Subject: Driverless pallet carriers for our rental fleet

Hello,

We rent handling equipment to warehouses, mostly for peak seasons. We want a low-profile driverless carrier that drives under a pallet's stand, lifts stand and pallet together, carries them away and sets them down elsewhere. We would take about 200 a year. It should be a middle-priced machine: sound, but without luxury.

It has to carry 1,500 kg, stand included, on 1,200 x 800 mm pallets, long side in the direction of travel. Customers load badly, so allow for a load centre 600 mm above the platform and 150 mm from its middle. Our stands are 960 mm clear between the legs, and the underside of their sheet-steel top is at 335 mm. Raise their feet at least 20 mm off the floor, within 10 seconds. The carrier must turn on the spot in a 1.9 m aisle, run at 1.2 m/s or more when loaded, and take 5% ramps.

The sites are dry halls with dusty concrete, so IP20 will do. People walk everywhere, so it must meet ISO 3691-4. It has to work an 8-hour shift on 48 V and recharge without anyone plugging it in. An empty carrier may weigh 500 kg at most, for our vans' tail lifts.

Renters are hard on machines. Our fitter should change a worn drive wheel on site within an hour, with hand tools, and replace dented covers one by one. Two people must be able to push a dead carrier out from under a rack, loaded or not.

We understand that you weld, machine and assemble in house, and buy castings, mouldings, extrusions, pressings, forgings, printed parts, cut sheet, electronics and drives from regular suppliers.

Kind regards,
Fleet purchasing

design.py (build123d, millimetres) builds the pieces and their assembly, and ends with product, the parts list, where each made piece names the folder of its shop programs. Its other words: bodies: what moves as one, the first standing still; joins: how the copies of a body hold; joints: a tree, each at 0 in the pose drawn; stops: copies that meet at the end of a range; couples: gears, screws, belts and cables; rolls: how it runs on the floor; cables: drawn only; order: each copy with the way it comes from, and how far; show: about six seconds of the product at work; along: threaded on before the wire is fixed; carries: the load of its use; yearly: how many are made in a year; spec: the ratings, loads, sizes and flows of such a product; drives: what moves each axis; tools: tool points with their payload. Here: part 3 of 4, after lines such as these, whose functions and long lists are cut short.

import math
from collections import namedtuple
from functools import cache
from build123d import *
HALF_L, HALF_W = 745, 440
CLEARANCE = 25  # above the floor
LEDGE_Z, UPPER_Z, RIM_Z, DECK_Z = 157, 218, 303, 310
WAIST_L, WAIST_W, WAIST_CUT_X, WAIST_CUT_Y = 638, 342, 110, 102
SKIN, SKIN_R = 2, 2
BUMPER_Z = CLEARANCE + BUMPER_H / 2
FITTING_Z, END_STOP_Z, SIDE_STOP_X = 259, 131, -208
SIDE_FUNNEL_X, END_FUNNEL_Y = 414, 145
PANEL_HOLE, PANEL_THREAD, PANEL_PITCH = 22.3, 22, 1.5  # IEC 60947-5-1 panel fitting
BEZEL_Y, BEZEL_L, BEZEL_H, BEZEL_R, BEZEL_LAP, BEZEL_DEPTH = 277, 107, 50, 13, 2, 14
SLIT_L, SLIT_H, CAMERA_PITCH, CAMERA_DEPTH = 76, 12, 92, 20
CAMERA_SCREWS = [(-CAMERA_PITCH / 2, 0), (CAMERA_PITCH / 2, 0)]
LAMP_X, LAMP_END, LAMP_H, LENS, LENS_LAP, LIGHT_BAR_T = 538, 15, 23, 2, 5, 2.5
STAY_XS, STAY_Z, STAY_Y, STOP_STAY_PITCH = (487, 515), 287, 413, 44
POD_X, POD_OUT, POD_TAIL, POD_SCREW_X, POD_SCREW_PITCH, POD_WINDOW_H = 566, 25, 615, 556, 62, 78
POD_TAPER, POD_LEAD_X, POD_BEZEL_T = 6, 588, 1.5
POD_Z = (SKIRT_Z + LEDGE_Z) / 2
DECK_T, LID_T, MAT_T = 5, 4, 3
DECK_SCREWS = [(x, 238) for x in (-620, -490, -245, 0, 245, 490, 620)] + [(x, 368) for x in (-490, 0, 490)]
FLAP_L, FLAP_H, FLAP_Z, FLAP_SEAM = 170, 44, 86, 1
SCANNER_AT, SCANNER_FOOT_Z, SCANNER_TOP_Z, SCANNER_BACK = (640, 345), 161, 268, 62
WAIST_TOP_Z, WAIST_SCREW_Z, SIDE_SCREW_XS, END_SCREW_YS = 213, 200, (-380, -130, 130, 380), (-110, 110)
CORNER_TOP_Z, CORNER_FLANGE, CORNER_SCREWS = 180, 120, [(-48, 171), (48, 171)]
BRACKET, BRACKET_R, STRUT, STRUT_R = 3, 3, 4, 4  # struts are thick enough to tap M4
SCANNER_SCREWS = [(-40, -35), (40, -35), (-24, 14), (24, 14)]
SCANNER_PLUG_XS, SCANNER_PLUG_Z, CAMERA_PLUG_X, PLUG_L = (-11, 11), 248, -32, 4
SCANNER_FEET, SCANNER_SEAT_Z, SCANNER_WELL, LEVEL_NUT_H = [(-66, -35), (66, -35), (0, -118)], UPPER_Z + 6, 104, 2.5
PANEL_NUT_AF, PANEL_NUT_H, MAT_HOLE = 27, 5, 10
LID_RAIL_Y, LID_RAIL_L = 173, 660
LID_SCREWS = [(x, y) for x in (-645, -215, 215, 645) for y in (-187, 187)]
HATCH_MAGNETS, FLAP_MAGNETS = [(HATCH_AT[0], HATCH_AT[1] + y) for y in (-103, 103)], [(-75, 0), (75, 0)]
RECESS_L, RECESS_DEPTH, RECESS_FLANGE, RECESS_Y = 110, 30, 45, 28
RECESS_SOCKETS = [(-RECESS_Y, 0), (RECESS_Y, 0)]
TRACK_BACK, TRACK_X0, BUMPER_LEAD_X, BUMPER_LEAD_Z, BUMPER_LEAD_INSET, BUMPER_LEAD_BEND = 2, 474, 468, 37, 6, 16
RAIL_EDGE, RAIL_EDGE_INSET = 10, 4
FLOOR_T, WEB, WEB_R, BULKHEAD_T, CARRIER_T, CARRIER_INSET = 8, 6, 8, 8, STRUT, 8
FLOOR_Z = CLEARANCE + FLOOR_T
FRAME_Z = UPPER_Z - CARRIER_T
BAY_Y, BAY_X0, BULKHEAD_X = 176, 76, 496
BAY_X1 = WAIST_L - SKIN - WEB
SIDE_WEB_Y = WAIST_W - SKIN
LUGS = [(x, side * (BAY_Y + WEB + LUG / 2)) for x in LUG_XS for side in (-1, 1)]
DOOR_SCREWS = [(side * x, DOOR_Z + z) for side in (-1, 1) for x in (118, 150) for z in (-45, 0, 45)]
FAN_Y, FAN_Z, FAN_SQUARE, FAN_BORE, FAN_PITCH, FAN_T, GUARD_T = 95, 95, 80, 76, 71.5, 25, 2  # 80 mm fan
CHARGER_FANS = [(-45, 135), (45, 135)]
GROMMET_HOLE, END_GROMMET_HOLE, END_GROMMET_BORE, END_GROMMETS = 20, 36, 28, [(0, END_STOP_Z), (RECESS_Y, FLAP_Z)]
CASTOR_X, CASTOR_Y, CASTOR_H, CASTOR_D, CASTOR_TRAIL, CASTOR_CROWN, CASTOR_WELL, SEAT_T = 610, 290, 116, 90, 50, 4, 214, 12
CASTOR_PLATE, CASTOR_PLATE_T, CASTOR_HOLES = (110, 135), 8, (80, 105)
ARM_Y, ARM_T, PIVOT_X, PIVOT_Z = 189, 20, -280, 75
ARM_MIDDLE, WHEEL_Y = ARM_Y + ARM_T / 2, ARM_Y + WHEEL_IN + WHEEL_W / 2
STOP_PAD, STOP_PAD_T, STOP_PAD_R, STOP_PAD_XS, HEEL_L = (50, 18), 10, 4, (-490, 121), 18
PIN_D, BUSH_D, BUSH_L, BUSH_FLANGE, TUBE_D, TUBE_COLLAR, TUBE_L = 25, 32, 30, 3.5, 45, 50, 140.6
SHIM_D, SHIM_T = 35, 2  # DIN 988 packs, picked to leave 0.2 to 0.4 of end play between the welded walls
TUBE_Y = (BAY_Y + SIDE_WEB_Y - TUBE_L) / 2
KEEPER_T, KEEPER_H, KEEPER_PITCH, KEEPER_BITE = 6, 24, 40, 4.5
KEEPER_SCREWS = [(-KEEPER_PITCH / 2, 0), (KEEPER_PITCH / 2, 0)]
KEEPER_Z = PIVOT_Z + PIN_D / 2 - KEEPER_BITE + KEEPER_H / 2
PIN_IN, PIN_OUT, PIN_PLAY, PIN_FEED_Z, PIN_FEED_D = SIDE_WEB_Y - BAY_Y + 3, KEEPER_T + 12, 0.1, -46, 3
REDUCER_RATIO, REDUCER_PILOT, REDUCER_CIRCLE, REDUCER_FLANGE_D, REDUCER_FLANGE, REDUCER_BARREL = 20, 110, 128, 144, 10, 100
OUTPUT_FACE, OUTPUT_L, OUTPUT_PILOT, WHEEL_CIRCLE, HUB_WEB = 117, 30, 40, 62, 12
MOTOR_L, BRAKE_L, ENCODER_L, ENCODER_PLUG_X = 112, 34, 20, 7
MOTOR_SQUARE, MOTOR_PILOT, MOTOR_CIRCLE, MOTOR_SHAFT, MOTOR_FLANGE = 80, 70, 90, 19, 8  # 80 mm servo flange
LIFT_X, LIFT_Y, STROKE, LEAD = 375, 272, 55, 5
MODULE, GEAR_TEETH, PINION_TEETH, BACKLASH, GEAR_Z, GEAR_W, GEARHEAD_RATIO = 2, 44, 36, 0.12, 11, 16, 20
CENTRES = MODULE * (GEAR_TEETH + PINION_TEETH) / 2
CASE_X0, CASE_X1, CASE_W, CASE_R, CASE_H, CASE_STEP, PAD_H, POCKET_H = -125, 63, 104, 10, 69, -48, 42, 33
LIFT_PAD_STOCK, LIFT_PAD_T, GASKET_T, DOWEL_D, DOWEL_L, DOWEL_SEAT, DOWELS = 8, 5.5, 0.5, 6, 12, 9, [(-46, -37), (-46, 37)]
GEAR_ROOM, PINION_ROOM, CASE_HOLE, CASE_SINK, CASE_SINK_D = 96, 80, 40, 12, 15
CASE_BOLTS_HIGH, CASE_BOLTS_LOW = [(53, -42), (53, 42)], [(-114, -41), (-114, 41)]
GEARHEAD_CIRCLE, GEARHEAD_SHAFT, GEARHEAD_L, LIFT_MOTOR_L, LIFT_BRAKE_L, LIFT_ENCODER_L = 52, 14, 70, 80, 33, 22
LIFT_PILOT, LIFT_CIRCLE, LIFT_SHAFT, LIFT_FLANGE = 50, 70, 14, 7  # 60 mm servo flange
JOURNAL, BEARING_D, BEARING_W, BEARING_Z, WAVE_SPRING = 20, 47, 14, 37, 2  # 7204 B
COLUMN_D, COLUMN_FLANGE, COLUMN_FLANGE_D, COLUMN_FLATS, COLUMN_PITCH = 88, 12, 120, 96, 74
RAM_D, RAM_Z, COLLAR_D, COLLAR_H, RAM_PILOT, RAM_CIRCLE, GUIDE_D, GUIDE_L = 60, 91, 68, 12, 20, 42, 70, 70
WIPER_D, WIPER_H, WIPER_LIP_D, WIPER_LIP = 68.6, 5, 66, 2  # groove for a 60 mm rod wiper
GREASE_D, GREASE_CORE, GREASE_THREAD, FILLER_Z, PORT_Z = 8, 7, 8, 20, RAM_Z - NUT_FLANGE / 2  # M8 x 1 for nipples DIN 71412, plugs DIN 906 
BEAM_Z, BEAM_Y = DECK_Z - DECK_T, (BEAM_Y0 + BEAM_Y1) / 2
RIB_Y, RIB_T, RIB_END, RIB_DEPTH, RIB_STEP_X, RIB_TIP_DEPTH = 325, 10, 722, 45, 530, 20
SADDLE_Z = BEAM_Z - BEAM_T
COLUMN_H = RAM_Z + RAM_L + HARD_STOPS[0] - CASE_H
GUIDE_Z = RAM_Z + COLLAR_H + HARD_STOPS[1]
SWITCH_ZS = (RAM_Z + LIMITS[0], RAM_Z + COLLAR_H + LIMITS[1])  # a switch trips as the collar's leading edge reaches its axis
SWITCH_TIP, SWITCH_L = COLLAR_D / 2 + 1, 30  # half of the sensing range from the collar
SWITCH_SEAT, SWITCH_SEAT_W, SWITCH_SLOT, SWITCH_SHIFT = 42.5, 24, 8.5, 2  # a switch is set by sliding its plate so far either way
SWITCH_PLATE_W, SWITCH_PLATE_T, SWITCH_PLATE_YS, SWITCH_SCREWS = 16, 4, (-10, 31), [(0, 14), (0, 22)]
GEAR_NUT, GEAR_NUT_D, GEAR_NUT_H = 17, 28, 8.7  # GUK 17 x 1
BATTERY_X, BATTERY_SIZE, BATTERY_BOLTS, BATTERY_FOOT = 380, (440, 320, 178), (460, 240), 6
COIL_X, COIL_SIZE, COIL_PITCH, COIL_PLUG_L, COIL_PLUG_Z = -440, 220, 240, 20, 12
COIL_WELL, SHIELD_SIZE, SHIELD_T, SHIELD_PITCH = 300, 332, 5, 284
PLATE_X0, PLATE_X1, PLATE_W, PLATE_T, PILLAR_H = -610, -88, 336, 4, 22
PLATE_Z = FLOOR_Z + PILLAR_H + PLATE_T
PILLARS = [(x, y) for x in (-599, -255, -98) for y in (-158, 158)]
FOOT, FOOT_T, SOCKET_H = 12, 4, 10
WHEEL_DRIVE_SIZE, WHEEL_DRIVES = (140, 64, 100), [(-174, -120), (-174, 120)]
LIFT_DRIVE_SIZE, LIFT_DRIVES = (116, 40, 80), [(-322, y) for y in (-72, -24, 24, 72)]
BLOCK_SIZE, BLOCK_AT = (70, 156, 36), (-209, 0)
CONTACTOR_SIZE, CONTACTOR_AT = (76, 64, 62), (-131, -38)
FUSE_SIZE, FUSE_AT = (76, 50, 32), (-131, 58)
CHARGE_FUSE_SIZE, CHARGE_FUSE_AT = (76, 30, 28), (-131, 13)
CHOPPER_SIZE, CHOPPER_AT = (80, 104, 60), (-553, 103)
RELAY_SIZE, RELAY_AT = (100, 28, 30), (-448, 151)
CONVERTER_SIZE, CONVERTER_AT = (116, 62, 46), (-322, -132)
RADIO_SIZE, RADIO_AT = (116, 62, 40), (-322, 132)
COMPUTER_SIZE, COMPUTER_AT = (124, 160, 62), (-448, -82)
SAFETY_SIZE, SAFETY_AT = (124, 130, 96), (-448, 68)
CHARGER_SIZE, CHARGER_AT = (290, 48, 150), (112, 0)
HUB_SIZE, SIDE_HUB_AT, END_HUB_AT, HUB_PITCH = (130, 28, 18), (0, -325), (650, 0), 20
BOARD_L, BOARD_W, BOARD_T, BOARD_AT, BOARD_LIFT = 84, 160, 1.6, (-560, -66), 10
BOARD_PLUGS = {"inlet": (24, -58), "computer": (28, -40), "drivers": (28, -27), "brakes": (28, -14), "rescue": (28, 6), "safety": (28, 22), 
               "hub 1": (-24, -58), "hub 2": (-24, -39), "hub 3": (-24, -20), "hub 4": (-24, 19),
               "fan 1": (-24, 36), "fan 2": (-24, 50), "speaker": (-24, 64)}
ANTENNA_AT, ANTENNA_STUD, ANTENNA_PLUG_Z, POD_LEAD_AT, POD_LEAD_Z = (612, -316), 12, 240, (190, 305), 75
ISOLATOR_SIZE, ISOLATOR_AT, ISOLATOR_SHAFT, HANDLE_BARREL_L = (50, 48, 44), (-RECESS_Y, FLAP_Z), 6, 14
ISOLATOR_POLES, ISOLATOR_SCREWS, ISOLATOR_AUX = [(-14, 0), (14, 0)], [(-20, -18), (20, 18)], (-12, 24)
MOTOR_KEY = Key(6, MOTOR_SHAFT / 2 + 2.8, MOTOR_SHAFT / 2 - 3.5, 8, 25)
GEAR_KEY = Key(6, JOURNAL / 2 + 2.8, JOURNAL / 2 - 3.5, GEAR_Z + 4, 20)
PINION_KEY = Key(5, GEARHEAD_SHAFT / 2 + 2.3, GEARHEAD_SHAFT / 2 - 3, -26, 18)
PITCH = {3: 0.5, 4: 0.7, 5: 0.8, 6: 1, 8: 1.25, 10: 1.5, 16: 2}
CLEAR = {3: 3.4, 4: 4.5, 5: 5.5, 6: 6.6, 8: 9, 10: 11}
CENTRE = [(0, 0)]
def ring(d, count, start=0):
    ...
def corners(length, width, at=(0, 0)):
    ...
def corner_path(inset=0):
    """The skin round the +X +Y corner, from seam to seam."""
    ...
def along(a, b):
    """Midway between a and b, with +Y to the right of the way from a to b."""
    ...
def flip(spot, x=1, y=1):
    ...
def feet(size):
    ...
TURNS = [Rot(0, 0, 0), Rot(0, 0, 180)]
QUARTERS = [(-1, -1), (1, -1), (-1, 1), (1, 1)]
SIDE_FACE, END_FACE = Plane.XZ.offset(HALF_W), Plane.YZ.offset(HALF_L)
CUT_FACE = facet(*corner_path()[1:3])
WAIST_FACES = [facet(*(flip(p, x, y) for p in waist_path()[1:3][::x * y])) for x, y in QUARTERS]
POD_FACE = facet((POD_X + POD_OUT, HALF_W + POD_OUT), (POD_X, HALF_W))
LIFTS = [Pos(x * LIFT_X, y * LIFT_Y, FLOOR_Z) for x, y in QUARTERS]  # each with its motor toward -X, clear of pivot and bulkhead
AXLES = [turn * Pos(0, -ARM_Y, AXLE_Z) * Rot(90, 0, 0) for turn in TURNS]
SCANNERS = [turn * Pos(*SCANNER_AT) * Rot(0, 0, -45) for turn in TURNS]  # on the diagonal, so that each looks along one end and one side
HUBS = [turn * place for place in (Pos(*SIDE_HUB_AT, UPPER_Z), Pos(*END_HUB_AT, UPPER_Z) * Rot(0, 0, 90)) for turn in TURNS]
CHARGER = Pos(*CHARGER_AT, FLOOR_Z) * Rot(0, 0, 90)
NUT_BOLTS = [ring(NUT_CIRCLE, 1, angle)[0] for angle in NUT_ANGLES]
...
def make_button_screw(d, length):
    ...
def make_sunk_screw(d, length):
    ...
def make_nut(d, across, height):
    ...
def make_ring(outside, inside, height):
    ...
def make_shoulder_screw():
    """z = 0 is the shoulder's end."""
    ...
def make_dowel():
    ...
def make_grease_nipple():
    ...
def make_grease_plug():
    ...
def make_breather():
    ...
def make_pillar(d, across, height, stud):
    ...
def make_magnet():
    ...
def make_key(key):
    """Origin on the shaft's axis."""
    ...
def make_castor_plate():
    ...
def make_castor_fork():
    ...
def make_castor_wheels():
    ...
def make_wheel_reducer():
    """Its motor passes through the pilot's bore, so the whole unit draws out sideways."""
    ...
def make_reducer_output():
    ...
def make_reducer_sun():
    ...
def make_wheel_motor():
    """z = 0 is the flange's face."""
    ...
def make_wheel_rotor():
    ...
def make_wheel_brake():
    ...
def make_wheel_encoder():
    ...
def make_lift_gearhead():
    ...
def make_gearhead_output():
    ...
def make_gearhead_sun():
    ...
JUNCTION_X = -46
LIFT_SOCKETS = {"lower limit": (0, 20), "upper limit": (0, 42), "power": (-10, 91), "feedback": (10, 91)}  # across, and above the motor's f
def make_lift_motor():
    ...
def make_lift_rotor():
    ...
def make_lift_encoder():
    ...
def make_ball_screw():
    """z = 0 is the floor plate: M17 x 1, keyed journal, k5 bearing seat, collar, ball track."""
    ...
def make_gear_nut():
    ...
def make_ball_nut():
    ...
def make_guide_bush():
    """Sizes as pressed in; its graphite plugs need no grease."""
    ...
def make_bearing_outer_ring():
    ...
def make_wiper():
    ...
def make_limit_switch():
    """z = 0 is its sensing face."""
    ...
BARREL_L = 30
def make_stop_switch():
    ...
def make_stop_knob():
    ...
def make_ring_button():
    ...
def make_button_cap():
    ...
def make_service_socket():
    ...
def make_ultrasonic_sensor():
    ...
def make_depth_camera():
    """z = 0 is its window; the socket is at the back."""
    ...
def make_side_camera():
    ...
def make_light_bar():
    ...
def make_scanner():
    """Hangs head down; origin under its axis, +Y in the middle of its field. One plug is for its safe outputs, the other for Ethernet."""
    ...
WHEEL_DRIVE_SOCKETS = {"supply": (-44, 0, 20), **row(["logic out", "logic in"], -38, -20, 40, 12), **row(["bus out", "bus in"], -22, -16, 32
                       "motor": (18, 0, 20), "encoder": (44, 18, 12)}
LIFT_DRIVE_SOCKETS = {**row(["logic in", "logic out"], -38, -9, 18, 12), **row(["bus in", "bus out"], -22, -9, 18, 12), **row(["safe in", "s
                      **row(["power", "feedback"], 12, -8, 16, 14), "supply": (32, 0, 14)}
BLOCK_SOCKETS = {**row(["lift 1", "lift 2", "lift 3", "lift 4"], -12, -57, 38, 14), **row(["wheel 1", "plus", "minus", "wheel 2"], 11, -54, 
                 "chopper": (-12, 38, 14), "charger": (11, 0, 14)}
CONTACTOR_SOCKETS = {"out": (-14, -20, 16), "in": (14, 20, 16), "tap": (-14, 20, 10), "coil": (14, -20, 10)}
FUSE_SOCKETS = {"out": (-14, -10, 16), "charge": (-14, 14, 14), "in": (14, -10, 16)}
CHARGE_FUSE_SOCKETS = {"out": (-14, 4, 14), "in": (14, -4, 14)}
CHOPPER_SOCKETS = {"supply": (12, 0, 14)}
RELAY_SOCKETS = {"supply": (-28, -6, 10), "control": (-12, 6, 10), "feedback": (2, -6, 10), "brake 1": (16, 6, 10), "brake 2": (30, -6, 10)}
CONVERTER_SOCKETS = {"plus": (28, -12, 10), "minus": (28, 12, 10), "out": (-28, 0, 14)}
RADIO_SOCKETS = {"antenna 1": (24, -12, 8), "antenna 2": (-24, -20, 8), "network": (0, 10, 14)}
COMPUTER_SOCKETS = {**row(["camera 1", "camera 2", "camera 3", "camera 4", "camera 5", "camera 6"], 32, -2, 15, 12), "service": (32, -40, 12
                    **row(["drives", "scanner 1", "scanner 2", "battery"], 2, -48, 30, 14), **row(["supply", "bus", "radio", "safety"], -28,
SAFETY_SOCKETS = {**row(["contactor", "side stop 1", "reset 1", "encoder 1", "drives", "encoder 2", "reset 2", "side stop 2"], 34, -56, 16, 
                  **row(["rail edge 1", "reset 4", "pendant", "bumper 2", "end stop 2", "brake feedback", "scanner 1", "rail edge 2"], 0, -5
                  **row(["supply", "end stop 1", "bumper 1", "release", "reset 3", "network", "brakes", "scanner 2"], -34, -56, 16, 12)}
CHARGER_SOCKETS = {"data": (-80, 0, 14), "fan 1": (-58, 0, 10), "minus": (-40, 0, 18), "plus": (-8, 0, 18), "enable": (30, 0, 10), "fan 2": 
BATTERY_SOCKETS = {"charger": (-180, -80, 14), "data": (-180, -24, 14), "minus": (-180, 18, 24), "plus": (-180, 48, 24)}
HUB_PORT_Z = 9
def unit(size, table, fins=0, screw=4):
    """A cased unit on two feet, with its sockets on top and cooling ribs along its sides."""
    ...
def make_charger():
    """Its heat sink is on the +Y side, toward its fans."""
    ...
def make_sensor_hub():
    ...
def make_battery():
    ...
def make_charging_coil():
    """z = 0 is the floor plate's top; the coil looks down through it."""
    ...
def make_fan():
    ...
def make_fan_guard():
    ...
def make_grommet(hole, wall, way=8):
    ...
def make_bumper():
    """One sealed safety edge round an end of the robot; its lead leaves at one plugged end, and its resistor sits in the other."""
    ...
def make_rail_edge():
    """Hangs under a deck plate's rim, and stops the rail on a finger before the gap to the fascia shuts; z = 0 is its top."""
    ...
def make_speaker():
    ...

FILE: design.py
def make_isolator():
    """z = 0 is the end web's outer face. Its two shrouded sockets reach through the web into the bay, and its shaft out to the handle in the cover."""
    length, width, height = ISOLATOR_SIZE
    with BuildPart() as part:
        block(length, width, 0, height, r=4)
        window(20, 20, FOOT_T, height, [(x * 1.2, y * 1.2) for x, y in ISOLATOR_SCREWS], r=5)
        bore(CLEAR[4], 0, FOOT_T, ISOLATOR_SCREWS)
        boss(16, -SOCKET_H, 0, ISOLATOR_POLES)
        window(3, 2, -SOCKET_H, -2, [(x, y + 8) for x, y in ISOLATOR_POLES])
        boss(10, -width / 2, -width / 2 - PLUG_L, [ISOLATOR_AUX], Plane.XZ)
        block(ISOLATOR_SHAFT, ISOLATOR_SHAFT, height, HALF_L - RECESS_DEPTH - BAY_X1 - WEB)
    return part.part


def make_isolator_handle():
    """z = 0 is the recess's floor. The funnel in its back finds the isolator's shaft as the cover goes on."""
    with BuildPart() as part:
        turned([(0, 3), (27, 3), (29, 2), (29, 0), (PANEL_THREAD, 0), (PANEL_THREAD, -HANDLE_BARREL_L), (16, -HANDLE_BARREL_L), (9, 4 - HANDLE_BARREL_L), (0, 4 - HANDLE_BARREL_L)])
        block(26, 8, 3, 22, r=2)
        window(ISOLATOR_SHAFT + 0.3, ISOLATOR_SHAFT + 0.3, -HANDLE_BARREL_L, 2)
        bore(6, -4, 4, [(6, 14)], Plane.XZ)  # for a padlock
    return part.part


def make_antenna():
    """Hangs in the open slot, with the carrier as its ground plane; z = 0 is the carrier's underside."""
    with BuildPart() as part:
        turned([(0, -22), (32, -22), (40, -18), (40, 0), (ANTENNA_STUD, 0), (ANTENNA_STUD, 14), (8, 14), (8, 30), (0, 30)])
    return part.part


# Places
def handed(z, quarters=QUARTERS):
    """Places at the corners for a piece drawn at +X +Y that is symmetric about its own z = 0."""
    return [Pos(0, 0, z) * Rot(180 * (x * y < 0), 0, 0) if x > 0 else Pos(0, 0, z) * Rot(0, 0, 180) * Rot(180 * (x * y < 0), 0, 0) for x, y in quarters]


def across(x, y, z):
    """+Z points out of the nearer side, +Y up."""
    return Pos(x, y, z) * Rot(0, 0, 180 * (y > 0)) * Rot(90, 0, 0)


def at(spots, z=0, places=(Pos(),), upward=False):
    """A place for a screw at each spot of each place."""
    return [place * Pos(x, y, z) * Rot(180 * upward, 0, 0) for place in places for x, y in spots]


def copies(piece, places):
    return [place * piece for place in places]


SIDES = (-1, 1)
SIDE_FACES, END_FACES = [turn * Location(SIDE_FACE) for turn in TURNS], [turn * Location(END_FACE) for turn in TURNS[::-1]]
FUNNELS = at([(-SIDE_FUNNEL_X, FITTING_Z), (SIDE_FUNNEL_X, FITTING_Z)], 0, SIDE_FACES) + at([(-END_FUNNEL_Y, FITTING_Z), (END_FUNNEL_Y, FITTING_Z)], 0, END_FACES)
FLAPS = at([(0, FLAP_Z)], 0, END_FACES)
HANDLE, RELEASE, *SERVICE_SOCKETS = at(RECESS_SOCKETS, -RECESS_DEPTH, FLAPS)  # in reach under any load; the sockets take the pendant and a 24 V rescue supply
BUTTONS = at([(0, FITTING_Z)], 0, SIDE_FACES + END_FACES) + [RELEASE]
STOPS = at([(SIDE_STOP_X, FITTING_Z)], 0, SIDE_FACES) + at([(0, END_STOP_Z)], 0, END_FACES)
BEZELS = [hand * Location(END_FACE) * Pos(BEZEL_Y, 0) for hand in handed(FITTING_Z)]
CAMERAS = at(CENTRE, -BEZEL_DEPTH, BEZELS)
PODS = handed(POD_Z, QUARTERS[1::2])
POD_FACES = [pod * Location(POD_FACE) for pod in PODS]
STAYS = [Pos(x * sum(STAY_XS) / 2, y * (HALF_W - SKIN), UPPER_Z) * Rot(0, 0, 180 * (y < 0)) for x, y in QUARTERS]
CASTORS = [Pos(x * CASTOR_X, y * CASTOR_Y) for x, y in QUARTERS]
TUBES = [across(PIVOT_X, side * TUBE_Y, PIVOT_Z) for side in SIDES]
PINS = [across(PIVOT_X, side * SIDE_WEB_Y, PIVOT_Z) for side in SIDES]
DOORS = [across(0, side * SIDE_WEB_Y, 0) for side in SIDES]
KEEPERS = [across(PIVOT_X, side * SIDE_WEB_Y, KEEPER_Z) for side in SIDES]
GEARHEADS = at([(-CENTRES, 0)], PAD_H, LIFTS)
PINIONS = [lift * Pos(-CENTRES, 0) * Rot(0, 0, 180 / PINION_TEETH) for lift in LIFTS]
LIFT_MOTORS = at(CENTRE, GEARHEAD_L, GEARHEADS)
OUTWARD = [lift * TURNS[y < 0] for lift, (x, y) in zip(LIFTS, QUARTERS)]
SWITCHES = [lift * Pos(0, 0, CASE_H) * Location(SWITCH_FACE) * spot for lift in LIFTS for spot in SWITCH_SPOTS]
BEARINGS = [lift * Pos(0, 0, BEARING_Z + k * BEARING_W) for lift in LIFTS for k in (0, 1)]
RAILS = TURNS[::-1]
FILLERS = [[across(x * LIFT_X - CENTRES, y * LIFT_Y, FLOOR_Z + FILLER_Z) * turn * Pos(0, 0, CASE_W / 2) for x, y in QUARTERS] for turn in (Pos(), Rot(180, 0, 0))]
PORTS, VENTS = ([lift * across(0, side * COLUMN_D / 2, PORT_Z) for lift in OUTWARD] for side in (1, -1))
END_WEB_FACES = [turn * Location(Plane.YZ.offset(BAY_X1 + WEB)) for turn in TURNS[::-1]]
FANS = at([(-FAN_Y, FAN_Z), (FAN_Y, FAN_Z)], 0, END_WEB_FACES[:1]) + at(CHARGER_FANS, 0, [TURNS[1] * Location(Plane.YZ.offset(-BAY_X0))])
ISOLATOR = END_WEB_FACES[0] * Pos(*ISOLATOR_AT)
SPEAKER = at([(FAN_Y, FAN_Z)], 0, END_WEB_FACES[1:])
SKIN_CORNERS = corner_path()[1:3]

if __name__ == "__main__":
    assembly = Compound(children=[
        Pos(0, 0, CLEARANCE) * make_floor_plate(),  # Floor plate-1
        make_side_web(),  # Side web-1
        make_side_web_left(),  # Left side web-1
        *copies(make_bay_wall(), [Pos(0, y * (BAY_Y + WEB / 2)) * TURNS[x < 0] for x, y in QUARTERS]),  # Bay wall
        *copies(make_cross_web(), [Pos(side * (BAY_X0 + WEB / 2), 0) for side in SIDES]),  # Cross web
        *copies(make_end_web(), TURNS[::-1]),  # End web
        *copies(make_bulkhead(), [Pos(BULKHEAD_X - BULKHEAD_T / 2, 0) * turn for turn in TURNS[::-1]]),  # Bulkhead
        *copies(make_castor_seat(), handed(CASTOR_H + SEAT_T / 2, QUARTERS[1::2])),  # Castor seat
        *copies(make_lug(), at(LUGS, FRAME_Z)),  # Lug
        *copies(make_lift_pad(), LIFTS),  # Lift pad
        *copies(make_bumper_rail(), TURNS[::-1]),  # Bumper rail
        *copies(make_towing_eye(), TURNS[::-1]),  # Towing eye

        *copies(make_castor_plate(), CASTORS),  # Castor plate
        *copies(make_castor_fork(), CASTORS),  # Castor fork
        *copies(make_castor_wheels(), [castor * across(-CASTOR_TRAIL, 0, CASTOR_D / 2) for castor in CASTORS]),  # Castor wheels
        *copies(make_cap_screw(10, 20), at(corners(*CASTOR_HOLES), CASTOR_H - CASTOR_PLATE_T, CASTORS, True)),  # Castor screw

        *copies(make_rocker_arm(), [Pos(0, side * ARM_MIDDLE) * Rot(90, 0, 0) for side in SIDES]),  # Rocker arm
        *copies(make_pivot_tube(), TUBES),  # Pivot tube
        *copies(make_bogie_seat(), handed(CASTOR_H + SEAT_T / 2, QUARTERS[::2])),  # Bogie seat
        *copies(make_pivot_bush(), [tube * end for tube in TUBES for end in (Pos(), Pos(0, 0, TUBE_L) * Rot(180, 0, 0))]),  # Pivot bush
        *copies(make_ring(SHIM_D, PIN_D, SHIM_T), [across(PIVOT_X, side * y, PIVOT_Z) for side in SIDES for y in (BAY_Y + WEB, SIDE_WEB_Y - WEB - SHIM_T)]),  # Pivot shim
        *copies(make_pivot_pin(), PINS),  # Pivot pin
        *copies(make_keeper(), KEEPERS),  # Keeper
        *copies(make_cap_screw(6, 12), at(KEEPER_SCREWS, KEEPER_T, KEEPERS)),  # Keeper screw
        *copies(make_stop_pad(), at([(x, side * ARM_MIDDLE) for side in SIDES for x in STOP_PAD_XS], FLOOR_Z)),  # Stop pad
        *copies(make_wheel_reducer(), AXLES),  # Wheel reducer
        *copies(make_reducer_output(), AXLES),  # Reducer output
        *copies(make_reducer_sun(), AXLES),  # Reducer sun
        *copies(make_cap_screw(8, 25), at(ring(REDUCER_CIRCLE, 6), ARM_T + REDUCER_FLANGE, AXLES)),  # Reducer screw
        *copies(make_wheel_motor(), AXLES),  # Wheel motor
        *copies(make_wheel_rotor(), AXLES),  # Wheel rotor
        *copies(make_wheel_brake(), at(CENTRE, -MOTOR_L, AXLES)),  # Wheel brake
        *copies(make_wheel_encoder(), at(CENTRE, -MOTOR_L - BRAKE_L, AXLES)),  # Wheel encoder
        *copies(make_key(MOTOR_KEY), AXLES),  # Motor key
        *copies(make_cap_screw(6, 20), at(ring(MOTOR_CIRCLE, 4, 45), -MOTOR_FLANGE, AXLES, True)),  # Motor screw
        *copies(make_wheel_hub(), AXLES),  # Wheel hub
        *copies(make_tyre(), AXLES),  # Tyre
        *copies(make_cap_screw(8, 25), at(ring(WHEEL_CIRCLE, 6), OUTPUT_FACE + HUB_WEB, AXLES)),  # Wheel screw
        *copies(make_wheel_door(), DOORS),  # Wheel door
        *copies(make_cap_screw(6, 12), at(DOOR_SCREWS, WEB, DOORS)),  # Door screw

        *copies(make_dowel(), at(DOWELS, 0, LIFTS)),  # Dowel
        *copies(make_case_gasket(), at(CENTRE, LIFT_PAD_T, LIFTS)),  # Case gasket
        *copies(make_gear_case(), LIFTS),  # Gear case
        *copies(make_cap_screw(8, 65), at(CASE_BOLTS_HIGH, CASE_H - CASE_SINK, LIFTS)),  # Long case screw
        *copies(make_cap_screw(8, 50), at(CASE_BOLTS_LOW, PAD_H, LIFTS)),  # Short case screw
        *copies(make_lift_gearhead(), GEARHEADS),  # Lift gearhead
        *copies(make_gearhead_output(), at(CENTRE, PAD_H, PINIONS)),  # Gearhead output
        *copies(make_gearhead_sun(), GEARHEADS),  # Gearhead sun
        *copies(make_lift_motor(), LIFT_MOTORS),  # Lift motor
        *copies(make_cap_screw(5, 16), at(ring(LIFT_CIRCLE, 4, 45), LIFT_FLANGE, LIFT_MOTORS)),  # Lift motor screw
        *copies(make_lift_rotor(), LIFT_MOTORS),  # Lift rotor
        *copies(make_ring(56, 14.1, LIFT_BRAKE_L), at(CENTRE, LIFT_MOTOR_L, LIFT_MOTORS)),  # Lift brake
        *copies(make_lift_encoder(), at(CENTRE, LIFT_MOTOR_L + LIFT_BRAKE_L, LIFT_MOTORS)),  # Lift encoder
        *copies(make_cap_screw(5, 16), at(ring(GEARHEAD_CIRCLE, 4, 45), POCKET_H - PAD_H, GEARHEADS, True)),  # Gearhead screw
        *copies(make_lift_pinion(), at(CENTRE, GEAR_Z, PINIONS)),  # Lift pinion
        *copies(make_key(PINION_KEY), at(CENTRE, PAD_H, PINIONS)),  # Pinion key
        *copies(make_ring(20, 5.3, 3), at(CENTRE, GEAR_Z - 3, PINIONS)),  # Pinion washer
        *copies(make_cap_screw(5, 16), at(CENTRE, GEAR_Z - 3, PINIONS, True)),  # Pinion screw
        *copies(make_lift_gear(), at(CENTRE, GEAR_Z, LIFTS)),  # Lift gear
        *copies(make_key(GEAR_KEY), LIFTS),  # Gear key
        *copies(make_gear_nut(), at(CENTRE, GEAR_Z - GEAR_NUT_H, LIFTS)),  # Gear nut
        *copies(make_ring(29, JOURNAL, BEARING_W), BEARINGS),  # Bearing inner ring
        *copies(make_bearing_outer_ring(), BEARINGS),  # Bearing outer ring
        *copies(make_ring(BEARING_D - 0.5, CASE_HOLE, WAVE_SPRING), at(CENTRE, BEARING_Z + 2 * BEARING_W, LIFTS)),  # Wave spring
        *copies(make_bearing_cap(), at(CENTRE, CASE_H, LIFTS)),  # Bearing cap
        *copies(make_ball_screw(), LIFTS),  # Ball screw
        *copies(make_ball_nut(), at(CENTRE, RAM_Z, OUTWARD)),  # Ball nut
        *copies(make_shoulder_screw(), at(NUT_BOLTS, RAM_Z, LIFTS, True)),  # Ball nut screw
        *copies(make_ram(), at(CENTRE, RAM_Z, LIFTS)),  # Ram
        *copies(make_lift_column(), at(CENTRE, CASE_H, LIFTS)),  # Lift column
        *copies(make_guide_bush(), at(CENTRE, GUIDE_Z, LIFTS)),  # Guide bush
        *copies(make_wiper(), at(CENTRE, CASE_H + COLUMN_H - WIPER_LIP - WIPER_H, LIFTS)),  # Wiper
        *copies(make_cap_screw(6, 25), at(corners(COLUMN_PITCH, COLUMN_PITCH), CASE_H + COLUMN_FLANGE, LIFTS)),  # Column screw
        *copies(make_switch_plate(), SWITCHES),  # Switch plate
        *copies(make_cap_screw(4, 10), at(SWITCH_SCREWS, SWITCH_PLATE_T, SWITCHES)),  # Switch plate screw
        *copies(make_limit_switch(), at(CENTRE, SWITCH_TIP - SWITCH_SEAT, SWITCHES)),  # Limit switch
        *copies(make_nut(8, 13, 4), at(CENTRE, SWITCH_PLATE_T, SWITCHES)),  # Switch nut
        *copies(make_breather(), VENTS),  # Breather
        *copies(make_grease_nipple(), FILLERS[0] + at(CENTRE, PIN_OUT, PINS)),  # Grease nipple
        *copies(make_grease_plug(), FILLERS[1] + PORTS),  # Grease plug
        *copies(make_lift_beam(), at(CENTRE, BEAM_Z, RAILS)),  # Lift beam
        *copies(make_saddle(), at(CENTRE, SADDLE_Z - FLOOR_Z, OUTWARD)),  # Saddle
        *copies(make_end_rib(), [Pos(0, y * RIB_Y, SADDLE_Z) * TURNS[x < 0] for x, y in QUARTERS]),  # End rib
        *copies(make_button_screw(8, 30), at(RAM_BOLTS, SADDLE_Z - FLOOR_Z, LIFTS)),  # Ram screw
        *copies(make_deck_plate(), at(CENTRE, DECK_Z, RAILS)),  # Deck plate
        *copies(make_sunk_screw(6, 12), at(DECK_SCREWS, DECK_Z, RAILS)),  # Deck screw
        *copies(make_rail_edge(), at(CENTRE, BEAM_Z, RAILS)),  # Rail edge

        Pos(BATTERY_X, 0, FLOOR_Z) * make_battery_tray(),  # Battery tray-1
        Pos(BATTERY_X, 0, FLOOR_Z + SKIN) * make_battery(),  # Battery-1
        *copies(make_cap_screw(8, 16), at(corners(*BATTERY_BOLTS, (BATTERY_X, 0)), FLOOR_Z + SKIN + BATTERY_FOOT)),  # Battery screw
        Pos(COIL_X, 0, FLOOR_Z) * make_coil_shield(),  # Coil shield-1
        *copies(make_cap_screw(5, 12), at(SHIELD_FEET, FLOOR_Z + SHIELD_T)),  # Shield screw
        Pos(COIL_X, 0, FLOOR_Z) * make_charging_coil(),  # Charging coil-1
        CHARGER * make_charger(),  # Charger-1
        *copies(make_cap_screw(5, 10), at(corners(COIL_PITCH, COIL_PITCH, (COIL_X, 0)), FLOOR_Z + SHIELD_T + FOOT_T) + at(feet(CHARGER_SIZE), FOOT_T, [CHARGER])),  # Charger screw
        *copies(make_pillar(6, 10, PILLAR_H, 8), at(PILLARS, FLOOR_Z)),  # Plate pillar
        Pos(0, 0, PLATE_Z) * make_electronics_plate(),  # Electronics plate-1
        *copies(make_cap_screw(6, 12), at(PILLARS, PLATE_Z)),  # Plate screw
        *copies(unit(WHEEL_DRIVE_SIZE, WHEEL_DRIVE_SOCKETS, 10), at(WHEEL_DRIVES, PLATE_Z)),  # Wheel servo driver
        *copies(unit(LIFT_DRIVE_SIZE, LIFT_DRIVE_SOCKETS, 8), at(LIFT_DRIVES, PLATE_Z)),  # Lift servo driver
        Pos(*BLOCK_AT, PLATE_Z) * unit(BLOCK_SIZE, BLOCK_SOCKETS),  # Distribution block-1
        Pos(*CONTACTOR_AT, PLATE_Z) * unit(CONTACTOR_SIZE, CONTACTOR_SOCKETS),  # Contactor-1
        Pos(*FUSE_AT, PLATE_Z) * unit(FUSE_SIZE, FUSE_SOCKETS),  # Main fuse-1
        Pos(*CHARGE_FUSE_AT, PLATE_Z) * unit(CHARGE_FUSE_SIZE, CHARGE_FUSE_SOCKETS),  # Charge fuse-1
        Pos(*CHOPPER_AT, PLATE_Z) * unit(CHOPPER_SIZE, CHOPPER_SOCKETS, 6),  # Brake chopper-1
        Pos(*RELAY_AT, PLATE_Z) * unit(RELAY_SIZE, RELAY_SOCKETS),  # Brake relay-1
        Pos(*CONVERTER_AT, PLATE_Z) * unit(CONVERTER_SIZE, CONVERTER_SOCKETS, 8),  # Converter-1
        Pos(*RADIO_AT, PLATE_Z) * unit(RADIO_SIZE, RADIO_SOCKETS),  # Radio-1
        Pos(*COMPUTER_AT, PLATE_Z) * unit(COMPUTER_SIZE, COMPUTER_SOCKETS, 10),  # Computer-1
        Pos(*SAFETY_AT, PLATE_Z) * unit(SAFETY_SIZE, SAFETY_SOCKETS),  # Safety controller-1
        *copies(make_cap_screw(4, 8), at(PLATE_FEET, PLATE_Z + FOOT_T)),  # Unit screw
        *copies(make_pillar(3, 5.5, BOARD_LIFT, 5), at(BOARD_FEET, PLATE_Z)),  # Board pillar
        Pos(*BOARD_AT, PLATE_Z + BOARD_LIFT) * make_interface_board(),  # Interface board-1
        *copies(make_cap_screw(3, 6), at(BOARD_FEET, PLATE_Z + BOARD_LIFT + BOARD_T)),  # Board screw
        *copies(make_fan(), FANS),  # Fan
        *copies(make_fan_guard(), at(CENTRE, FAN_T, FANS)),  # Fan guard
        *copies(make_cap_screw(4, 35), at(corners(FAN_PITCH, FAN_PITCH), FAN_T + GUARD_T, FANS)),  # Fan screw
        *copies(make_speaker(), SPEAKER),  # Speaker
        *copies(make_cap_screw(4, 30), at(corners(FAN_PITCH, FAN_PITCH), FAN_T, SPEAKER)),  # Speaker screw
        ISOLATOR * make_isolator(),  # Isolator-1
        *copies(make_cap_screw(4, 10), at(ISOLATOR_SCREWS, FOOT_T, [ISOLATOR])),  # Isolator screw

        Pos(0, 0, FRAME_Z) * make_carrier(),  # Carrier-1
        *copies(make_grommet(GROMMET_HOLE, CARRIER_T), at(POD_LEADS, FRAME_Z)),  # Grommet
        *copies(make_grommet(GROMMET_HOLE, WEB), [across(POD_LEAD_AT[0], side * (SIDE_WEB_Y - WEB), POD_LEAD_Z) for side in SIDES] + at(ISOLATOR_HOLES, -WEB, END_WEB_FACES[1:])),  # Web grommet
        *copies(make_grommet(END_GROMMET_HOLE, WEB, END_GROMMET_BORE), at(END_GROMMETS, -WEB, END_WEB_FACES)),  # End grommet
        *copies(make_lid_rail(), RAILS),  # Lid rail
        *copies(make_cap_screw(10, 25), at(LUGS, UPPER_Z + STRUT)),  # Carrier screw
        *copies(make_scanner(), SCANNERS),  # Scanner
        *copies(make_scanner_bracket(), SCANNERS),  # Scanner bracket
        *copies(make_button_screw(5, 12), at(SCANNER_SCREWS, SCANNER_TOP_Z + STRUT, SCANNERS)),  # Scanner screw
        *copies(make_button_screw(5, 20), at(SCANNER_FEET, FRAME_Z, SCANNERS, True)),  # Levelling stud
        *copies(make_nut(5, 8, LEVEL_NUT_H), at(SCANNER_FEET, SCANNER_SEAT_Z - LEVEL_NUT_H, SCANNERS) + at(SCANNER_FEET, SCANNER_SEAT_Z + STRUT, SCANNERS)),  # Levelling nut
        *copies(make_corner_stay(), STAYS),  # Corner stay
        *copies(make_button_screw(4, 8), at(STAY_FEET, UPPER_Z + STRUT)),  # Bracket screw
        *copies(make_sensor_hub(), HUBS),  # Sensor hub
        *copies(make_cap_screw(4, 8), at(feet(HUB_SIZE), FOOT_T, HUBS)),  # Hub screw
        *copies(make_antenna(), at(ANTENNAS, FRAME_Z)),  # Antenna
        *copies(make_nut(ANTENNA_STUD, 18, 6), at(ANTENNAS, UPPER_Z)),  # Antenna nut

        *copies(make_side_cover(), TURNS),  # Side cover
        *copies(make_flap_cover(), TURNS[::-1]),  # Flap cover
        *copies(make_socket_recess(), FLAPS),  # Socket recess
        *copies(make_flap(), FLAPS),  # Flap
        HANDLE * make_isolator_handle(),  # Isolator handle-1
        *copies(make_service_socket(), SERVICE_SOCKETS),  # Service socket
        *copies(make_corner_skirt(), [hand * Pos(0, 0, -POD_Z) for hand in handed(POD_Z, QUARTERS[::2])]),  # Corner skirt
        *copies(make_pod_skirt(), at(CENTRE, -POD_Z, PODS)),  # Pod skirt
        *copies(make_corner_ledge(), TURNS[::-1]),  # Corner ledge
        *copies(make_corner_ledge_left(), TURNS),  # Left corner ledge
        *copies(make_button_screw(5, 8), at([(x, WAIST_SCREW_Z) for x in SIDE_SCREW_XS], WAIST_W - HALF_W, SIDE_FACES)
                + at([(y, WAIST_SCREW_Z) for y in END_SCREW_YS], WAIST_L - HALF_L, END_FACES)
                + at(CORNER_SCREWS, 0, [Location(face) for face in WAIST_FACES])),  # Cover screw
        *copies(make_camera_pod(), PODS),  # Camera pod
        *copies(make_side_camera(), POD_FACES),  # Side camera
        *copies(make_pod_bezel(), POD_FACES),  # Pod bezel
        *copies(make_button_screw(3.5, 9.5), [pod * across(POD_SCREW_X, HALF_W, side * POD_SCREW_PITCH / 2) for pod in PODS for side in SIDES]),  # Pod screw
        *copies(make_end_track(), [turn * Pos(0, 0, BUMPER_Z) * along(flip(SKIN_CORNERS[0], 1, -1), SKIN_CORNERS[0]) for turn in TURNS[::-1]]),  # End track
        *copies(make_corner_track(), [hand * along(*SKIN_CORNERS) for hand in handed(BUMPER_Z)]),  # Corner track
        *copies(make_side_track(), [hand * along(SKIN_CORNERS[1], (TRACK_X0, HALF_W)) for hand in handed(BUMPER_Z)]),  # Side track
        *copies(make_button_screw(4, 6), at(CENTRE, TRACK_BACK, [turn * screw for turn in TURNS[::-1] for screw in TRACK_SCREWS])),  # Track screw
        *copies(make_bumper(), at(CENTRE, BUMPER_Z, TURNS[::-1])),  # Bumper

        *copies(make_side_fascia(), TURNS),  # Side fascia
        *copies(make_end_fascia(), TURNS[::-1]),  # End fascia
        *copies(make_upper_corner(), TURNS[::-1]),  # Upper corner
        *copies(make_upper_corner_left(), TURNS),  # Left upper corner
        *copies(make_button_screw(4, 6), at(SIDE_FEET + END_FEET, UPPER_Z + SKIN, TURNS) + at(TAB_FEET, UPPER_Z + SKIN)),  # Fascia screw
        *copies(make_stop_stay(), [turn * Pos(SIDE_STOP_X, SKIN - HALF_W, UPPER_Z + SKIN) * TURNS[1] for turn in TURNS]),  # Stop stay
        *copies(make_button_screw(4, 10), at(STOP_FEET, UPPER_Z + SKIN + STRUT, TURNS)),  # Stop stay screw
        *copies(make_button_screw(4, 6), [across(x * stay, y * HALF_W, STAY_Z) for x, y in QUARTERS for stay in STAY_XS]),  # Stay screw
        *copies(make_lamp_lens(), handed(FITTING_Z)),  # Lamp lens
        *copies(make_light_bar(), [hand * Location(CUT_FACE) * Pos(6, 0, -SKIN - LENS) for hand in handed(FITTING_Z)]),  # Light bar
        *copies(make_camera_bezel(), BEZELS),  # Camera bezel
        *copies(make_depth_camera(), CAMERAS),  # Depth camera
        *copies(make_cap_screw(3, 25), at(CAMERA_SCREWS, -CAMERA_DEPTH, CAMERAS, True)),  # Camera screw
        *copies(make_sensor_funnel(), FUNNELS),  # Sensor funnel
        *copies(make_ultrasonic_sensor(), FUNNELS),  # Ultrasonic sensor
        *copies(make_ring_button(), BUTTONS),  # Ring button
        *copies(make_button_cap(), BUTTONS),  # Button cap
        *copies(make_stop_switch(), STOPS),  # Stop switch
        *copies(make_stop_knob(), STOPS),  # Stop knob
        *copies(make_nut(PANEL_THREAD, PANEL_NUT_AF, PANEL_NUT_H), at(CENTRE, -SKIN - PANEL_NUT_H, FUNNELS + BUTTONS[:4])
                + at(CENTRE, -SKIN - STRUT - PANEL_NUT_H, STOPS[:2]) + at(CENTRE, -SKIN - PANEL_NUT_H, STOPS[2:])
                + at(CENTRE, -BRACKET - PANEL_NUT_H, [RELEASE, HANDLE, *SERVICE_SOCKETS])),  # Panel nut

        Pos(0, 0, RIM_Z) * make_lid(),  # Lid-1
        Pos(0, 0, RIM_Z) * make_hatch_frame(),  # Hatch frame-1
        Pos(0, 0, RIM_Z + LID_T) * make_lid_mat(),  # Lid mat-1
        Pos(0, 0, RIM_Z) * make_hatch(),  # Hatch-1
        Pos(0, 0, RIM_Z + LID_T) * make_hatch_mat(),  # Hatch mat-1

        *copies(make_sunk_screw(4, 8), at(LID_SCREWS, RIM_Z + LID_T)),  # Lid screw
        *copies(make_magnet(), at(HATCH_MAGNETS, RIM_Z) + at(FLAP_MAGNETS, -SKIN, FLAPS)),  # Magnet
    ])


# Harness
BEND, WINDOW_Z = 3.1, 237  # bend radius in diameters; the height at which leads pass the lid rails and go under the beams
LANE_Y, LANE_Z, LANE_PITCH, LANE_ENTRY = LID_RAIL_Y + STRUT + 5, 247, 8, -130
RISER_X, SLACK = BAY_X1 - 15, 90  # where leads climb behind an end web, and the depth of a service loop there
POWER, MINUS, MOTOR_LEAD, SIGNAL, SAFETY_LEAD, DATA = "red plastic", "black rubber", "orange plastic", "grey plastic", "yellow plastic", "green plastic"


def cable(d, finish, *way, end="frame", riding=1):
    """A lead along straight runs between these points, rounded where they meet; so many of its last ties ride on the body at its end."""
    points = [Vector(*p) for p in way]
    runs = [(b - a).normalized() for a, b in zip(points, points[1:])]
    ties = [(points[0], runs[0])]
    for corner, enter, leave in zip(points[1:], runs, runs[1:]):
        back = BEND * d * math.tan(math.radians(enter.get_angle(leave)) / 2)
        ties += [(corner - enter * back, enter), (corner + leave * back, leave)]
    ties.append((points[-1], runs[-1]))
    held = ["frame"] * (len(ties) - riding) + [end] * riding
    return {"d": d, "finish": finish, "through": [[body, [round(v, 2) for v in spot], [round(v, 4) for v in run]] for body, (spot, run) in zip(held, ties)]}


def plugs(place, size, table):
    return {name: tuple((place * Pos(x, y, size[2] + SOCKET_H)).position) for name, (x, y, _) in table.items()}


def rise(plug, z, x=None):
    """Up from a socket to z, and along the robot to x."""
    return [plug, (*plug[:2], z)] + [(x, plug[1], z)] * (x is not None)


def arch(d, finish, a, b, z):
    return cable(d, finish, *rise(a, z), *rise(b, z)[::-1])


def placed(place, *points):
    return [tuple((place * Pos(*p)).position) for p in points]


def window_at(x, side):
    return (x, side * (LID_RAIL_Y - 25), WINDOW_Z + 4)


def ducted(plug, side, lane, x, z=WINDOW_Z):
    """From a socket into the lid rail on that side, along one of its lanes past the battery, and down to z at x."""
    y, level, entry = side * (LANE_Y + LANE_PITCH * (lane % 3)), LANE_Z + LANE_PITCH * (lane // 3), LANE_ENTRY - 12 * lane
    return [*rise(plug, level, entry), (entry, y, level), *[(x - 70, y, level)] * (z != level), (x, y, z)]


def slack(x, y):
    """A loop behind an end web, which pays out through the grommet as the end cover is drawn off."""
    out = y + math.copysign(SLACK, y)
    return [(x, y, 200), (x, out, 200), (x, out, 166), (x, y, 166)]


def riser(plug, side, lane, way, x, loop=True):
    """From a socket to the far end web, down behind it, and on along this way."""
    return [*ducted(plug, side, lane, x, LANE_Z + LANE_PITCH), (x, way[0][1], LANE_Z + LANE_PITCH), *slack(x, way[0][1]) * loop, (x, *way[0][1:]), *way]


def dropper(plug, level, way, x, loop=True):
    """The same to the near end web."""
    return [*rise(plug, level), (-x, way[0][1], level), *slack(-x, way[0][1]) * loop, (-x, *way[0][1:]), *way]


wheel_plugs = [plugs(Pos(*spot, PLATE_Z), WHEEL_DRIVE_SIZE, WHEEL_DRIVE_SOCKETS) for spot in WHEEL_DRIVES]
lift_plugs = [plugs(Pos(*spot, PLATE_Z), LIFT_DRIVE_SIZE, LIFT_DRIVE_SOCKETS) for spot in LIFT_DRIVES]
bars, contactor, fuse, charge_fuse, chopper, relay, converter, radio, computer, safety = (plugs(Pos(*spot, PLATE_Z), size, table) for spot, size, table in (
    (BLOCK_AT, BLOCK_SIZE, BLOCK_SOCKETS), (CONTACTOR_AT, CONTACTOR_SIZE, CONTACTOR_SOCKETS), (FUSE_AT, FUSE_SIZE, FUSE_SOCKETS), (CHARGE_FUSE_AT, CHARGE_FUSE_SIZE, CHARGE_FUSE_SOCKETS),
    (CHOPPER_AT, CHOPPER_SIZE, CHOPPER_SOCKETS), (RELAY_AT, RELAY_SIZE, RELAY_SOCKETS), (CONVERTER_AT, CONVERTER_SIZE, CONVERTER_SOCKETS),
    (RADIO_AT, RADIO_SIZE, RADIO_SOCKETS), (COMPUTER_AT, COMPUTER_SIZE, COMPUTER_SOCKETS), (SAFETY_AT, SAFETY_SIZE, SAFETY_SOCKETS)))
battery, charger = plugs(Pos(BATTERY_X, 0, FLOOR_Z + SKIN), BATTERY_SIZE, BATTERY_SOCKETS), plugs(CHARGER, CHARGER_SIZE, CHARGER_SOCKETS)
board = {name: (BOARD_AT[0] + x, BOARD_AT[1] + y, PLATE_Z + BOARD_LIFT + BOARD_T) for name, (x, y) in BOARD_PLUGS.items()}
isolator_in, isolator_out = placed(ISOLATOR, *((x, y, -SOCKET_H) for x, y in ISOLATOR_POLES))
OUTLET_Z, OUTLET_DEPTH = FITTING_Z - PANEL_THREAD / 2, 22  # where a panel fitting's lead leaves its barrel


def power_leads():
    yield arch(10, POWER, battery["plus"], fuse["in"], 275)
    yield arch(10, MINUS, battery["minus"], bars["minus"], 275)
    for plug, pole in ((fuse["out"], isolator_in), (contactor["in"], isolator_out)):
        yield cable(10, POWER, *rise(plug, 230), (-260, pole[1], 230), (-565, pole[1], 230), (-565, *pole[1:]), pole)
    aux, = placed(ISOLATOR, (ISOLATOR_AUX[0], ISOLATOR_SIZE[1] / 2 + PLUG_L, ISOLATOR_AUX[1]))
    yield cable(4, SIGNAL, *dropper(charger["enable"], 221, [(aux[0], 4, END_STOP_Z + 7), *rise(aux, END_STOP_Z + 7)[::-1]], RISER_X - 18, False))
    yield arch(10, POWER, contactor["out"], bars["plus"], 168)
    yield arch(8, POWER, charger["plus"], charge_fuse["in"], 232)
    yield arch(8, POWER, charge_fuse["out"], fuse["charge"], 140)
    yield arch(8, MINUS, charger["minus"], bars["charger"], 245)
    yield arch(4, DATA, battery["charger"], charger["data"], 240)
    yield cable(10, MOTOR_LEAD, (COIL_X + COIL_SIZE / 2 + COIL_PLUG_L, 0, FLOOR_Z + COIL_PLUG_Z), (CHARGER_AT[0] - CHARGER_SIZE[1] / 2 - PLUG_L, 0, FLOOR_Z + COIL_PLUG_Z))
    yield arch(7, POWER, bars["chopper"], chopper["supply"], 212)
    yield arch(4, POWER, contactor["tap"], converter["plus"], 186)
    yield arch(4, MINUS, bars["converter"], converter["minus"], 180)
    yield arch(7, SIGNAL, converter["out"], board["inlet"], 156)
    yield arch(5, SIGNAL, board["computer"], computer["supply"], 150)
    yield arch(5, SIGNAL, board["safety"], safety["supply"], 184)
    yield arch(5, SIGNAL, board["brakes"], relay["supply"], 196)
    yield arch(4, DATA, board["bus"], computer["bus"], 146)
    yield arch(5, DATA, computer["radio"], radio["network"], 196)
    yield arch(5, DATA, computer["safety"], safety["network"], 190)
    yield arch(5, DATA, computer["battery"], battery["data"], 262)
    yield arch(4, SAFETY_LEAD, safety["contactor"], contactor["coil"], 204)
    chain = lift_plugs + wheel_plugs[::-1]
    for name, finish, source in (("logic", SIGNAL, board["drivers"]), ("bus", DATA, computer["drives"]), ("safe", SAFETY_LEAD, safety["drives"])):
        for a, b in zip([source] + [driver[f"{name} out"] for driver in chain], (driver[f"{name} in"] for driver in chain)):
            yield arch(4, finish, a, b, max(a[2], b[2]) + 16)


def motor_leads():
    encoder = -MOTOR_L - BRAKE_L - ENCODER_L / 2
    for k, (driver, axle, rocker) in enumerate(zip(wheel_plugs, AXLES, ("near rocker", "far rocker")), 1):
        yield arch(10, POWER, bars[f"wheel {k}"], driver["supply"], 204)
        for plug, d, finish, z, socket in ((driver["motor"], 10, MOTOR_LEAD, 250, (0, 52, -32)), (relay[f"brake {k}"], 5, SIGNAL, 230 + 6 * k, (0, 47, -MOTOR_L - BRAKE_L / 2)),
                                           (driver["encoder"], 6, DATA, 260, (-ENCODER_PLUG_X, 41, encoder)), (safety[f"encoder {k}"], 6, SAFETY_LEAD, 276, (ENCODER_PLUG_X, 41, encoder))):
            yield cable(d, finish, *rise(plug, z), *rise(*placed(axle, socket), z)[::-1], end=rocker, riding=3)  # the long span flexes as the bogie rocks
    for k, ((x, y), driver, motor) in enumerate(zip(QUARTERS, [lift_plugs[n] for n in (0, 1, 3, 2)], LIFT_MOTORS), 1):
        yield arch(7, POWER, bars[f"lift {(1, 2, 4, 3)[k - 1]}"], driver["supply"], 174)
        ends = {name: placed(motor, (JUNCTION_X - 6, *spot))[0] for name, spot in LIFT_SOCKETS.items()}
        for n, (name, finish) in enumerate((("power", MOTOR_LEAD), ("feedback", DATA))):
            turn = ends[name][0] - (24 if abs(ends[name][1]) < LIFT_Y else 40)
            start = ducted(driver[name], y, 1 + n, turn) if x > 0 else [*rise(driver[name], 266 + 8 * n, turn), window_at(turn, y)]
            yield cable(7, finish, *start, (turn, *ends[name][1:]), ends[name])
        for name, z in zip(("lower limit", "upper limit"), SWITCH_ZS):
            head, inner, (socket_x, socket_y, level) = x * LIFT_X + SWITCH_TIP + SWITCH_L - 5, y * (LIFT_Y - CASE_W / 2 - 3), ends[name]
            way = [(head, y * (LIFT_Y - 5), FLOOR_Z + z), (head, inner, FLOOR_Z + z), (head - 80, inner, level), (socket_x - 14, inner, level), (socket_x - 14, socket_y, level)]
            yield cable(3.5, SIGNAL, *way, ends[name])


def hub_leads():
    for turn, side_hub, end_hub in zip(TURNS, HUBS[:2], HUBS[2:]):
        side_port, end_port = (lambda n, hub=hub: placed(hub, (n * HUB_PITCH, -HUB_SIZE[1] / 2 - 6, HUB_PORT_Z))[0] for hub in (side_hub, end_hub))
        for n in SIDES:
            x, y, z = n * SIDE_FUNNEL_X, OUTLET_DEPTH - HALF_W, side_port(n)[2]
            yield cable(4, SIGNAL, *placed(turn, (x, y, OUTLET_Z + 2), (x, y, z), (x, -380, z), (n * HUB_PITCH, -380, z)), side_port(n))
            x, y = HALF_L - OUTLET_DEPTH, n * END_FUNNEL_Y
            yield cable(4, SIGNAL, *placed(turn, (x, y, OUTLET_Z + 2), (x, y, z), (692, y, z), (692, n * HUB_PITCH, z)), end_port(n))
            lamp = flip(placed(Location(CUT_FACE), (78, FITTING_Z - 7, -SKIN - LENS - LIGHT_BAR_T))[0], n, -1)
            yield cable(4, SIGNAL, *placed(turn, lamp, (*lamp[:2], z), (n * 530, -370, z), (2 * n * HUB_PITCH, -370, z)), side_port(2 * n))
    trunks = [placed(hub, (0, HUB_SIZE[1] / 2 + 6, HUB_PORT_Z + 1))[0] for hub in HUBS]
    for name, side, trunk in (("hub 1", -1, trunks[0]), ("hub 2", 1, trunks[1])):
        yield cable(6, SIGNAL, *rise(board[name], 256, -50), (-50, side * 230, WINDOW_Z), (0, side * 265, trunk[2]), trunk)
    yield cable(6, SIGNAL, *ducted(board["hub 3"], -1, 4, 596, LANE_Z), (596, -120, LANE_Z), (596, 0, trunks[2][2]), trunks[2])
    yield cable(6, SIGNAL, *rise(board["hub 4"], 150), (-585, 0, trunks[3][2]), trunks[3])


def safety_leads():
    for k, side in ((1, -1), (2, 1)):
        end, flank = TURNS[side < 0], TURNS[side > 0]
        for plug, finish, lane, x in zip((safety[f"scanner {k}"], computer[f"scanner {k}"]), (SAFETY_LEAD, DATA), (3, 6), SCANNER_PLUG_XS):
            way = placed(SCANNERS[side < 0], (x, -105, SCANNER_PLUG_Z), (x, -SCANNER_BACK - PLUG_L, SCANNER_PLUG_Z))
            turn, level = way[0][0], WINDOW_Z + 2
            yield cable(6, finish, *(ducted(plug, side, lane, turn, level) if side > 0 else rise(plug, level, turn)), (turn, side * 225, level), *way)
        for name, d, x, z in (("side stop", 5, SIDE_STOP_X, 256 + 12 * k), ("reset", 4, 0, 278)):
            y, inner = OUTLET_DEPTH - HALF_W, min(x, -120)
            way = placed(flank, (inner, 25 - LID_RAIL_Y, WINDOW_Z), (inner, -260, WINDOW_Z), *[(inner, y + 12, 233)] * (x != inner), (x, y, 232), (x, y, OUTLET_Z))
            yield cable(d, SAFETY_LEAD, *rise(safety[f"{name} {k}"], z, way[0][0]), *way)
        way = placed(end, (600, -90, WINDOW_Z + 10), (690, -90, WINDOW_Z), (HALF_L - OUTLET_DEPTH, 0, 233), (HALF_L - OUTLET_DEPTH, 0, OUTLET_Z))
        plug = safety[f"reset {5 - k}"]
        yield cable(4, SAFETY_LEAD, *(ducted(plug, -1, 3, 560, LANE_Z) + [(560, -90, LANE_Z)] if side > 0 else rise(plug, LANE_Z)), *way)
        rim = HALF_W - RAIL_EDGE_INSET - RAIL_EDGE
        loop = [(-260, 148, WINDOW_Z), (-260, rim - 18, 230), (-385, rim - 18, 230), (-385, rim - 18, 285), (-290, rim - 18, BEAM_Z - RAIL_EDGE / 2), (-290, rim, BEAM_Z - RAIL_EDGE / 2)]  # it rolls with the rail
        yield cable(4, SAFETY_LEAD, *rise(safety[f"rail edge {k}"], 290, -260), *(flip(p, 1, side) for p in loop), end="far rail" if side > 0 else "near rail", riding=3)
        button = [(BAY_X1, 0, END_STOP_Z), (HALF_L - BARREL_L, 0, END_STOP_Z)]
        floor = [(*flip(spot, 1, -1), BUMPER_LEAD_Z) for spot in corner_path(BUMPER_LEAD_INSET)[1:3]]  # clipped along the bumper rail, outside the castor's well
        edge = [(x, RECESS_Y - 8, z) for x, z in ((BAY_X1, FLAP_Z - 6), (652, FLAP_Z - 6), (652, BUMPER_LEAD_Z))]
        edge += [(floor[0][0], -80, BUMPER_LEAD_Z), *floor, (BUMPER_LEAD_X, BUMPER_LEAD_BEND - HALF_W, BUMPER_LEAD_Z), (BUMPER_LEAD_X, -HALF_W, BUMPER_LEAD_Z)]
        for name, d, way, lane, x, level, loop in (("end stop", 5, button, 4, RISER_X - 9, 236, True), ("bumper", 4, edge, 5, RISER_X - 3, 207, False)):
            plug, way = safety[f"{name} {k}"], placed(end, *way)
            yield cable(d, SAFETY_LEAD, *(riser(plug, side, lane, way, x, loop) if side > 0 else dropper(plug, level, way, x, loop)))
    rescue, pendant, release = (placed(fitting, (0, 0, -BARREL_L))[0] for fitting in (*SERVICE_SOCKETS, RELEASE))
    way = [(BAY_X1 + 14, *ISOLATOR_HOLES[0]), (rescue[0] - 10, *rescue[1:]), rescue]
    yield cable(5, SIGNAL, *riser(board["rescue"], -1, 7, way, RISER_X + 3))
    yield cable(5, SAFETY_LEAD, *riser(safety["pendant"], 1, 7, [pendant], RISER_X + 3))
    yield cable(4, SAFETY_LEAD, *dropper(safety["release"], 228, [release], RISER_X + 3))
    yield arch(5, SAFETY_LEAD, safety["brakes"], relay["control"], 184)
    yield arch(4, SAFETY_LEAD, safety["brake feedback"], relay["feedback"], 180)


def sensor_leads():
    for k, ((x, y), camera) in enumerate(zip(QUARTERS, CAMERAS), 1):
        socket, plug = placed(camera, (CAMERA_PLUG_X, 0, -CAMERA_DEPTH - PLUG_L))[0], computer[f"camera {k}"]
        start = ducted(plug, y, 8, 670) if x > 0 else [*rise(plug, 244), (-610, y * 125, 244), (-670, y * 125, WINDOW_Z)]
        yield cable(4, DATA, *start, (x * 670, y * 228, WINDOW_Z), (x * 690, *socket[1:]), socket)
    for k, side in ((1, -1), (2, 1)):
        x, y = POD_LEAD_AT
        pod = [(POD_LEAD_X, HALF_W + 2.5, POD_Z), (POD_LEAD_X, 410, POD_Z), (x, 410, POD_LEAD_Z), (x, y, POD_LEAD_Z), (x, y, WINDOW_Z)]
        yield cable(4, DATA, *ducted(computer[f"camera {k + 4}"], side, 0, x), *(flip(p, 1, side) for p in pod[::-1]))
        x, y = ANTENNAS[k - 1]
        plug = radio[f"antenna {k}"]
        yield cable(3, MINUS, *(ducted(plug, side, 6, x, ANTENNA_PLUG_Z) if side < 0 else rise(plug, ANTENNA_PLUG_Z, x)), (x, y - side * 4, ANTENNA_PLUG_Z))
        x = BAY_X1 + WEB + 12
        fan = [(-x, side * (FAN_Y - 40), END_STOP_Z - 5), (-x, side * 8, END_STOP_Z - 5), (-600, side * 8, END_STOP_Z - 5)]
        yield cable(3, SIGNAL, *fan, *rise(board[f"fan {k}"], END_STOP_Z - 5)[::-1])
        y, z = CHARGER_FANS[k - 1]
        yield arch(3, SIGNAL, charger[f"fan {k}"], (BAY_X0 - FAN_T / 2, charger[f"fan {k}"][1], z + FAN_SQUARE / 2), 224)
    yield cable(3, SIGNAL, *riser(board["speaker"], -1, 5, [(x, 8, END_STOP_Z - 5), (x, FAN_Y - 40, END_STOP_Z - 5)], RISER_X - 3, False))


CABLES = [*power_leads(), *motor_leads(), *hub_leads(), *safety_leads(), *sensor_leads()]


def made(material, finish, **more):
    return {"material": material, "finish": finish, **more}


def bought(name, finish, grams, *threads, material="steel"):
    return {"bought": name, "finish": finish, "material": material, "grams": grams, **({"threads": [t for some in threads for t in some]} if threads else {})}


def thread(d, z0, z1, spots=CENTRE, male=False, pitch=None):
    return [{"male": male, "d": d, "pitch": pitch or PITCH[d], "from": [x, y, z0], "to": [x, y, z1]} for x, y in spots]


def switch_thread(y, z):
    """M4 along X, through a column's flat."""
    return {"male": False, "d": 4, "pitch": PITCH[4], "from": [SWITCH_SEAT, y, z], "to": [GUIDE_D / 2, y, z]}


def side_thread(spot, y0, y1):
    """M8 x 1 along Y."""
    return [{"male": False, "d": 8, "pitch": 1, "from": [spot[0], y0, spot[1]], "to": [spot[0], y1, spot[1]]}]
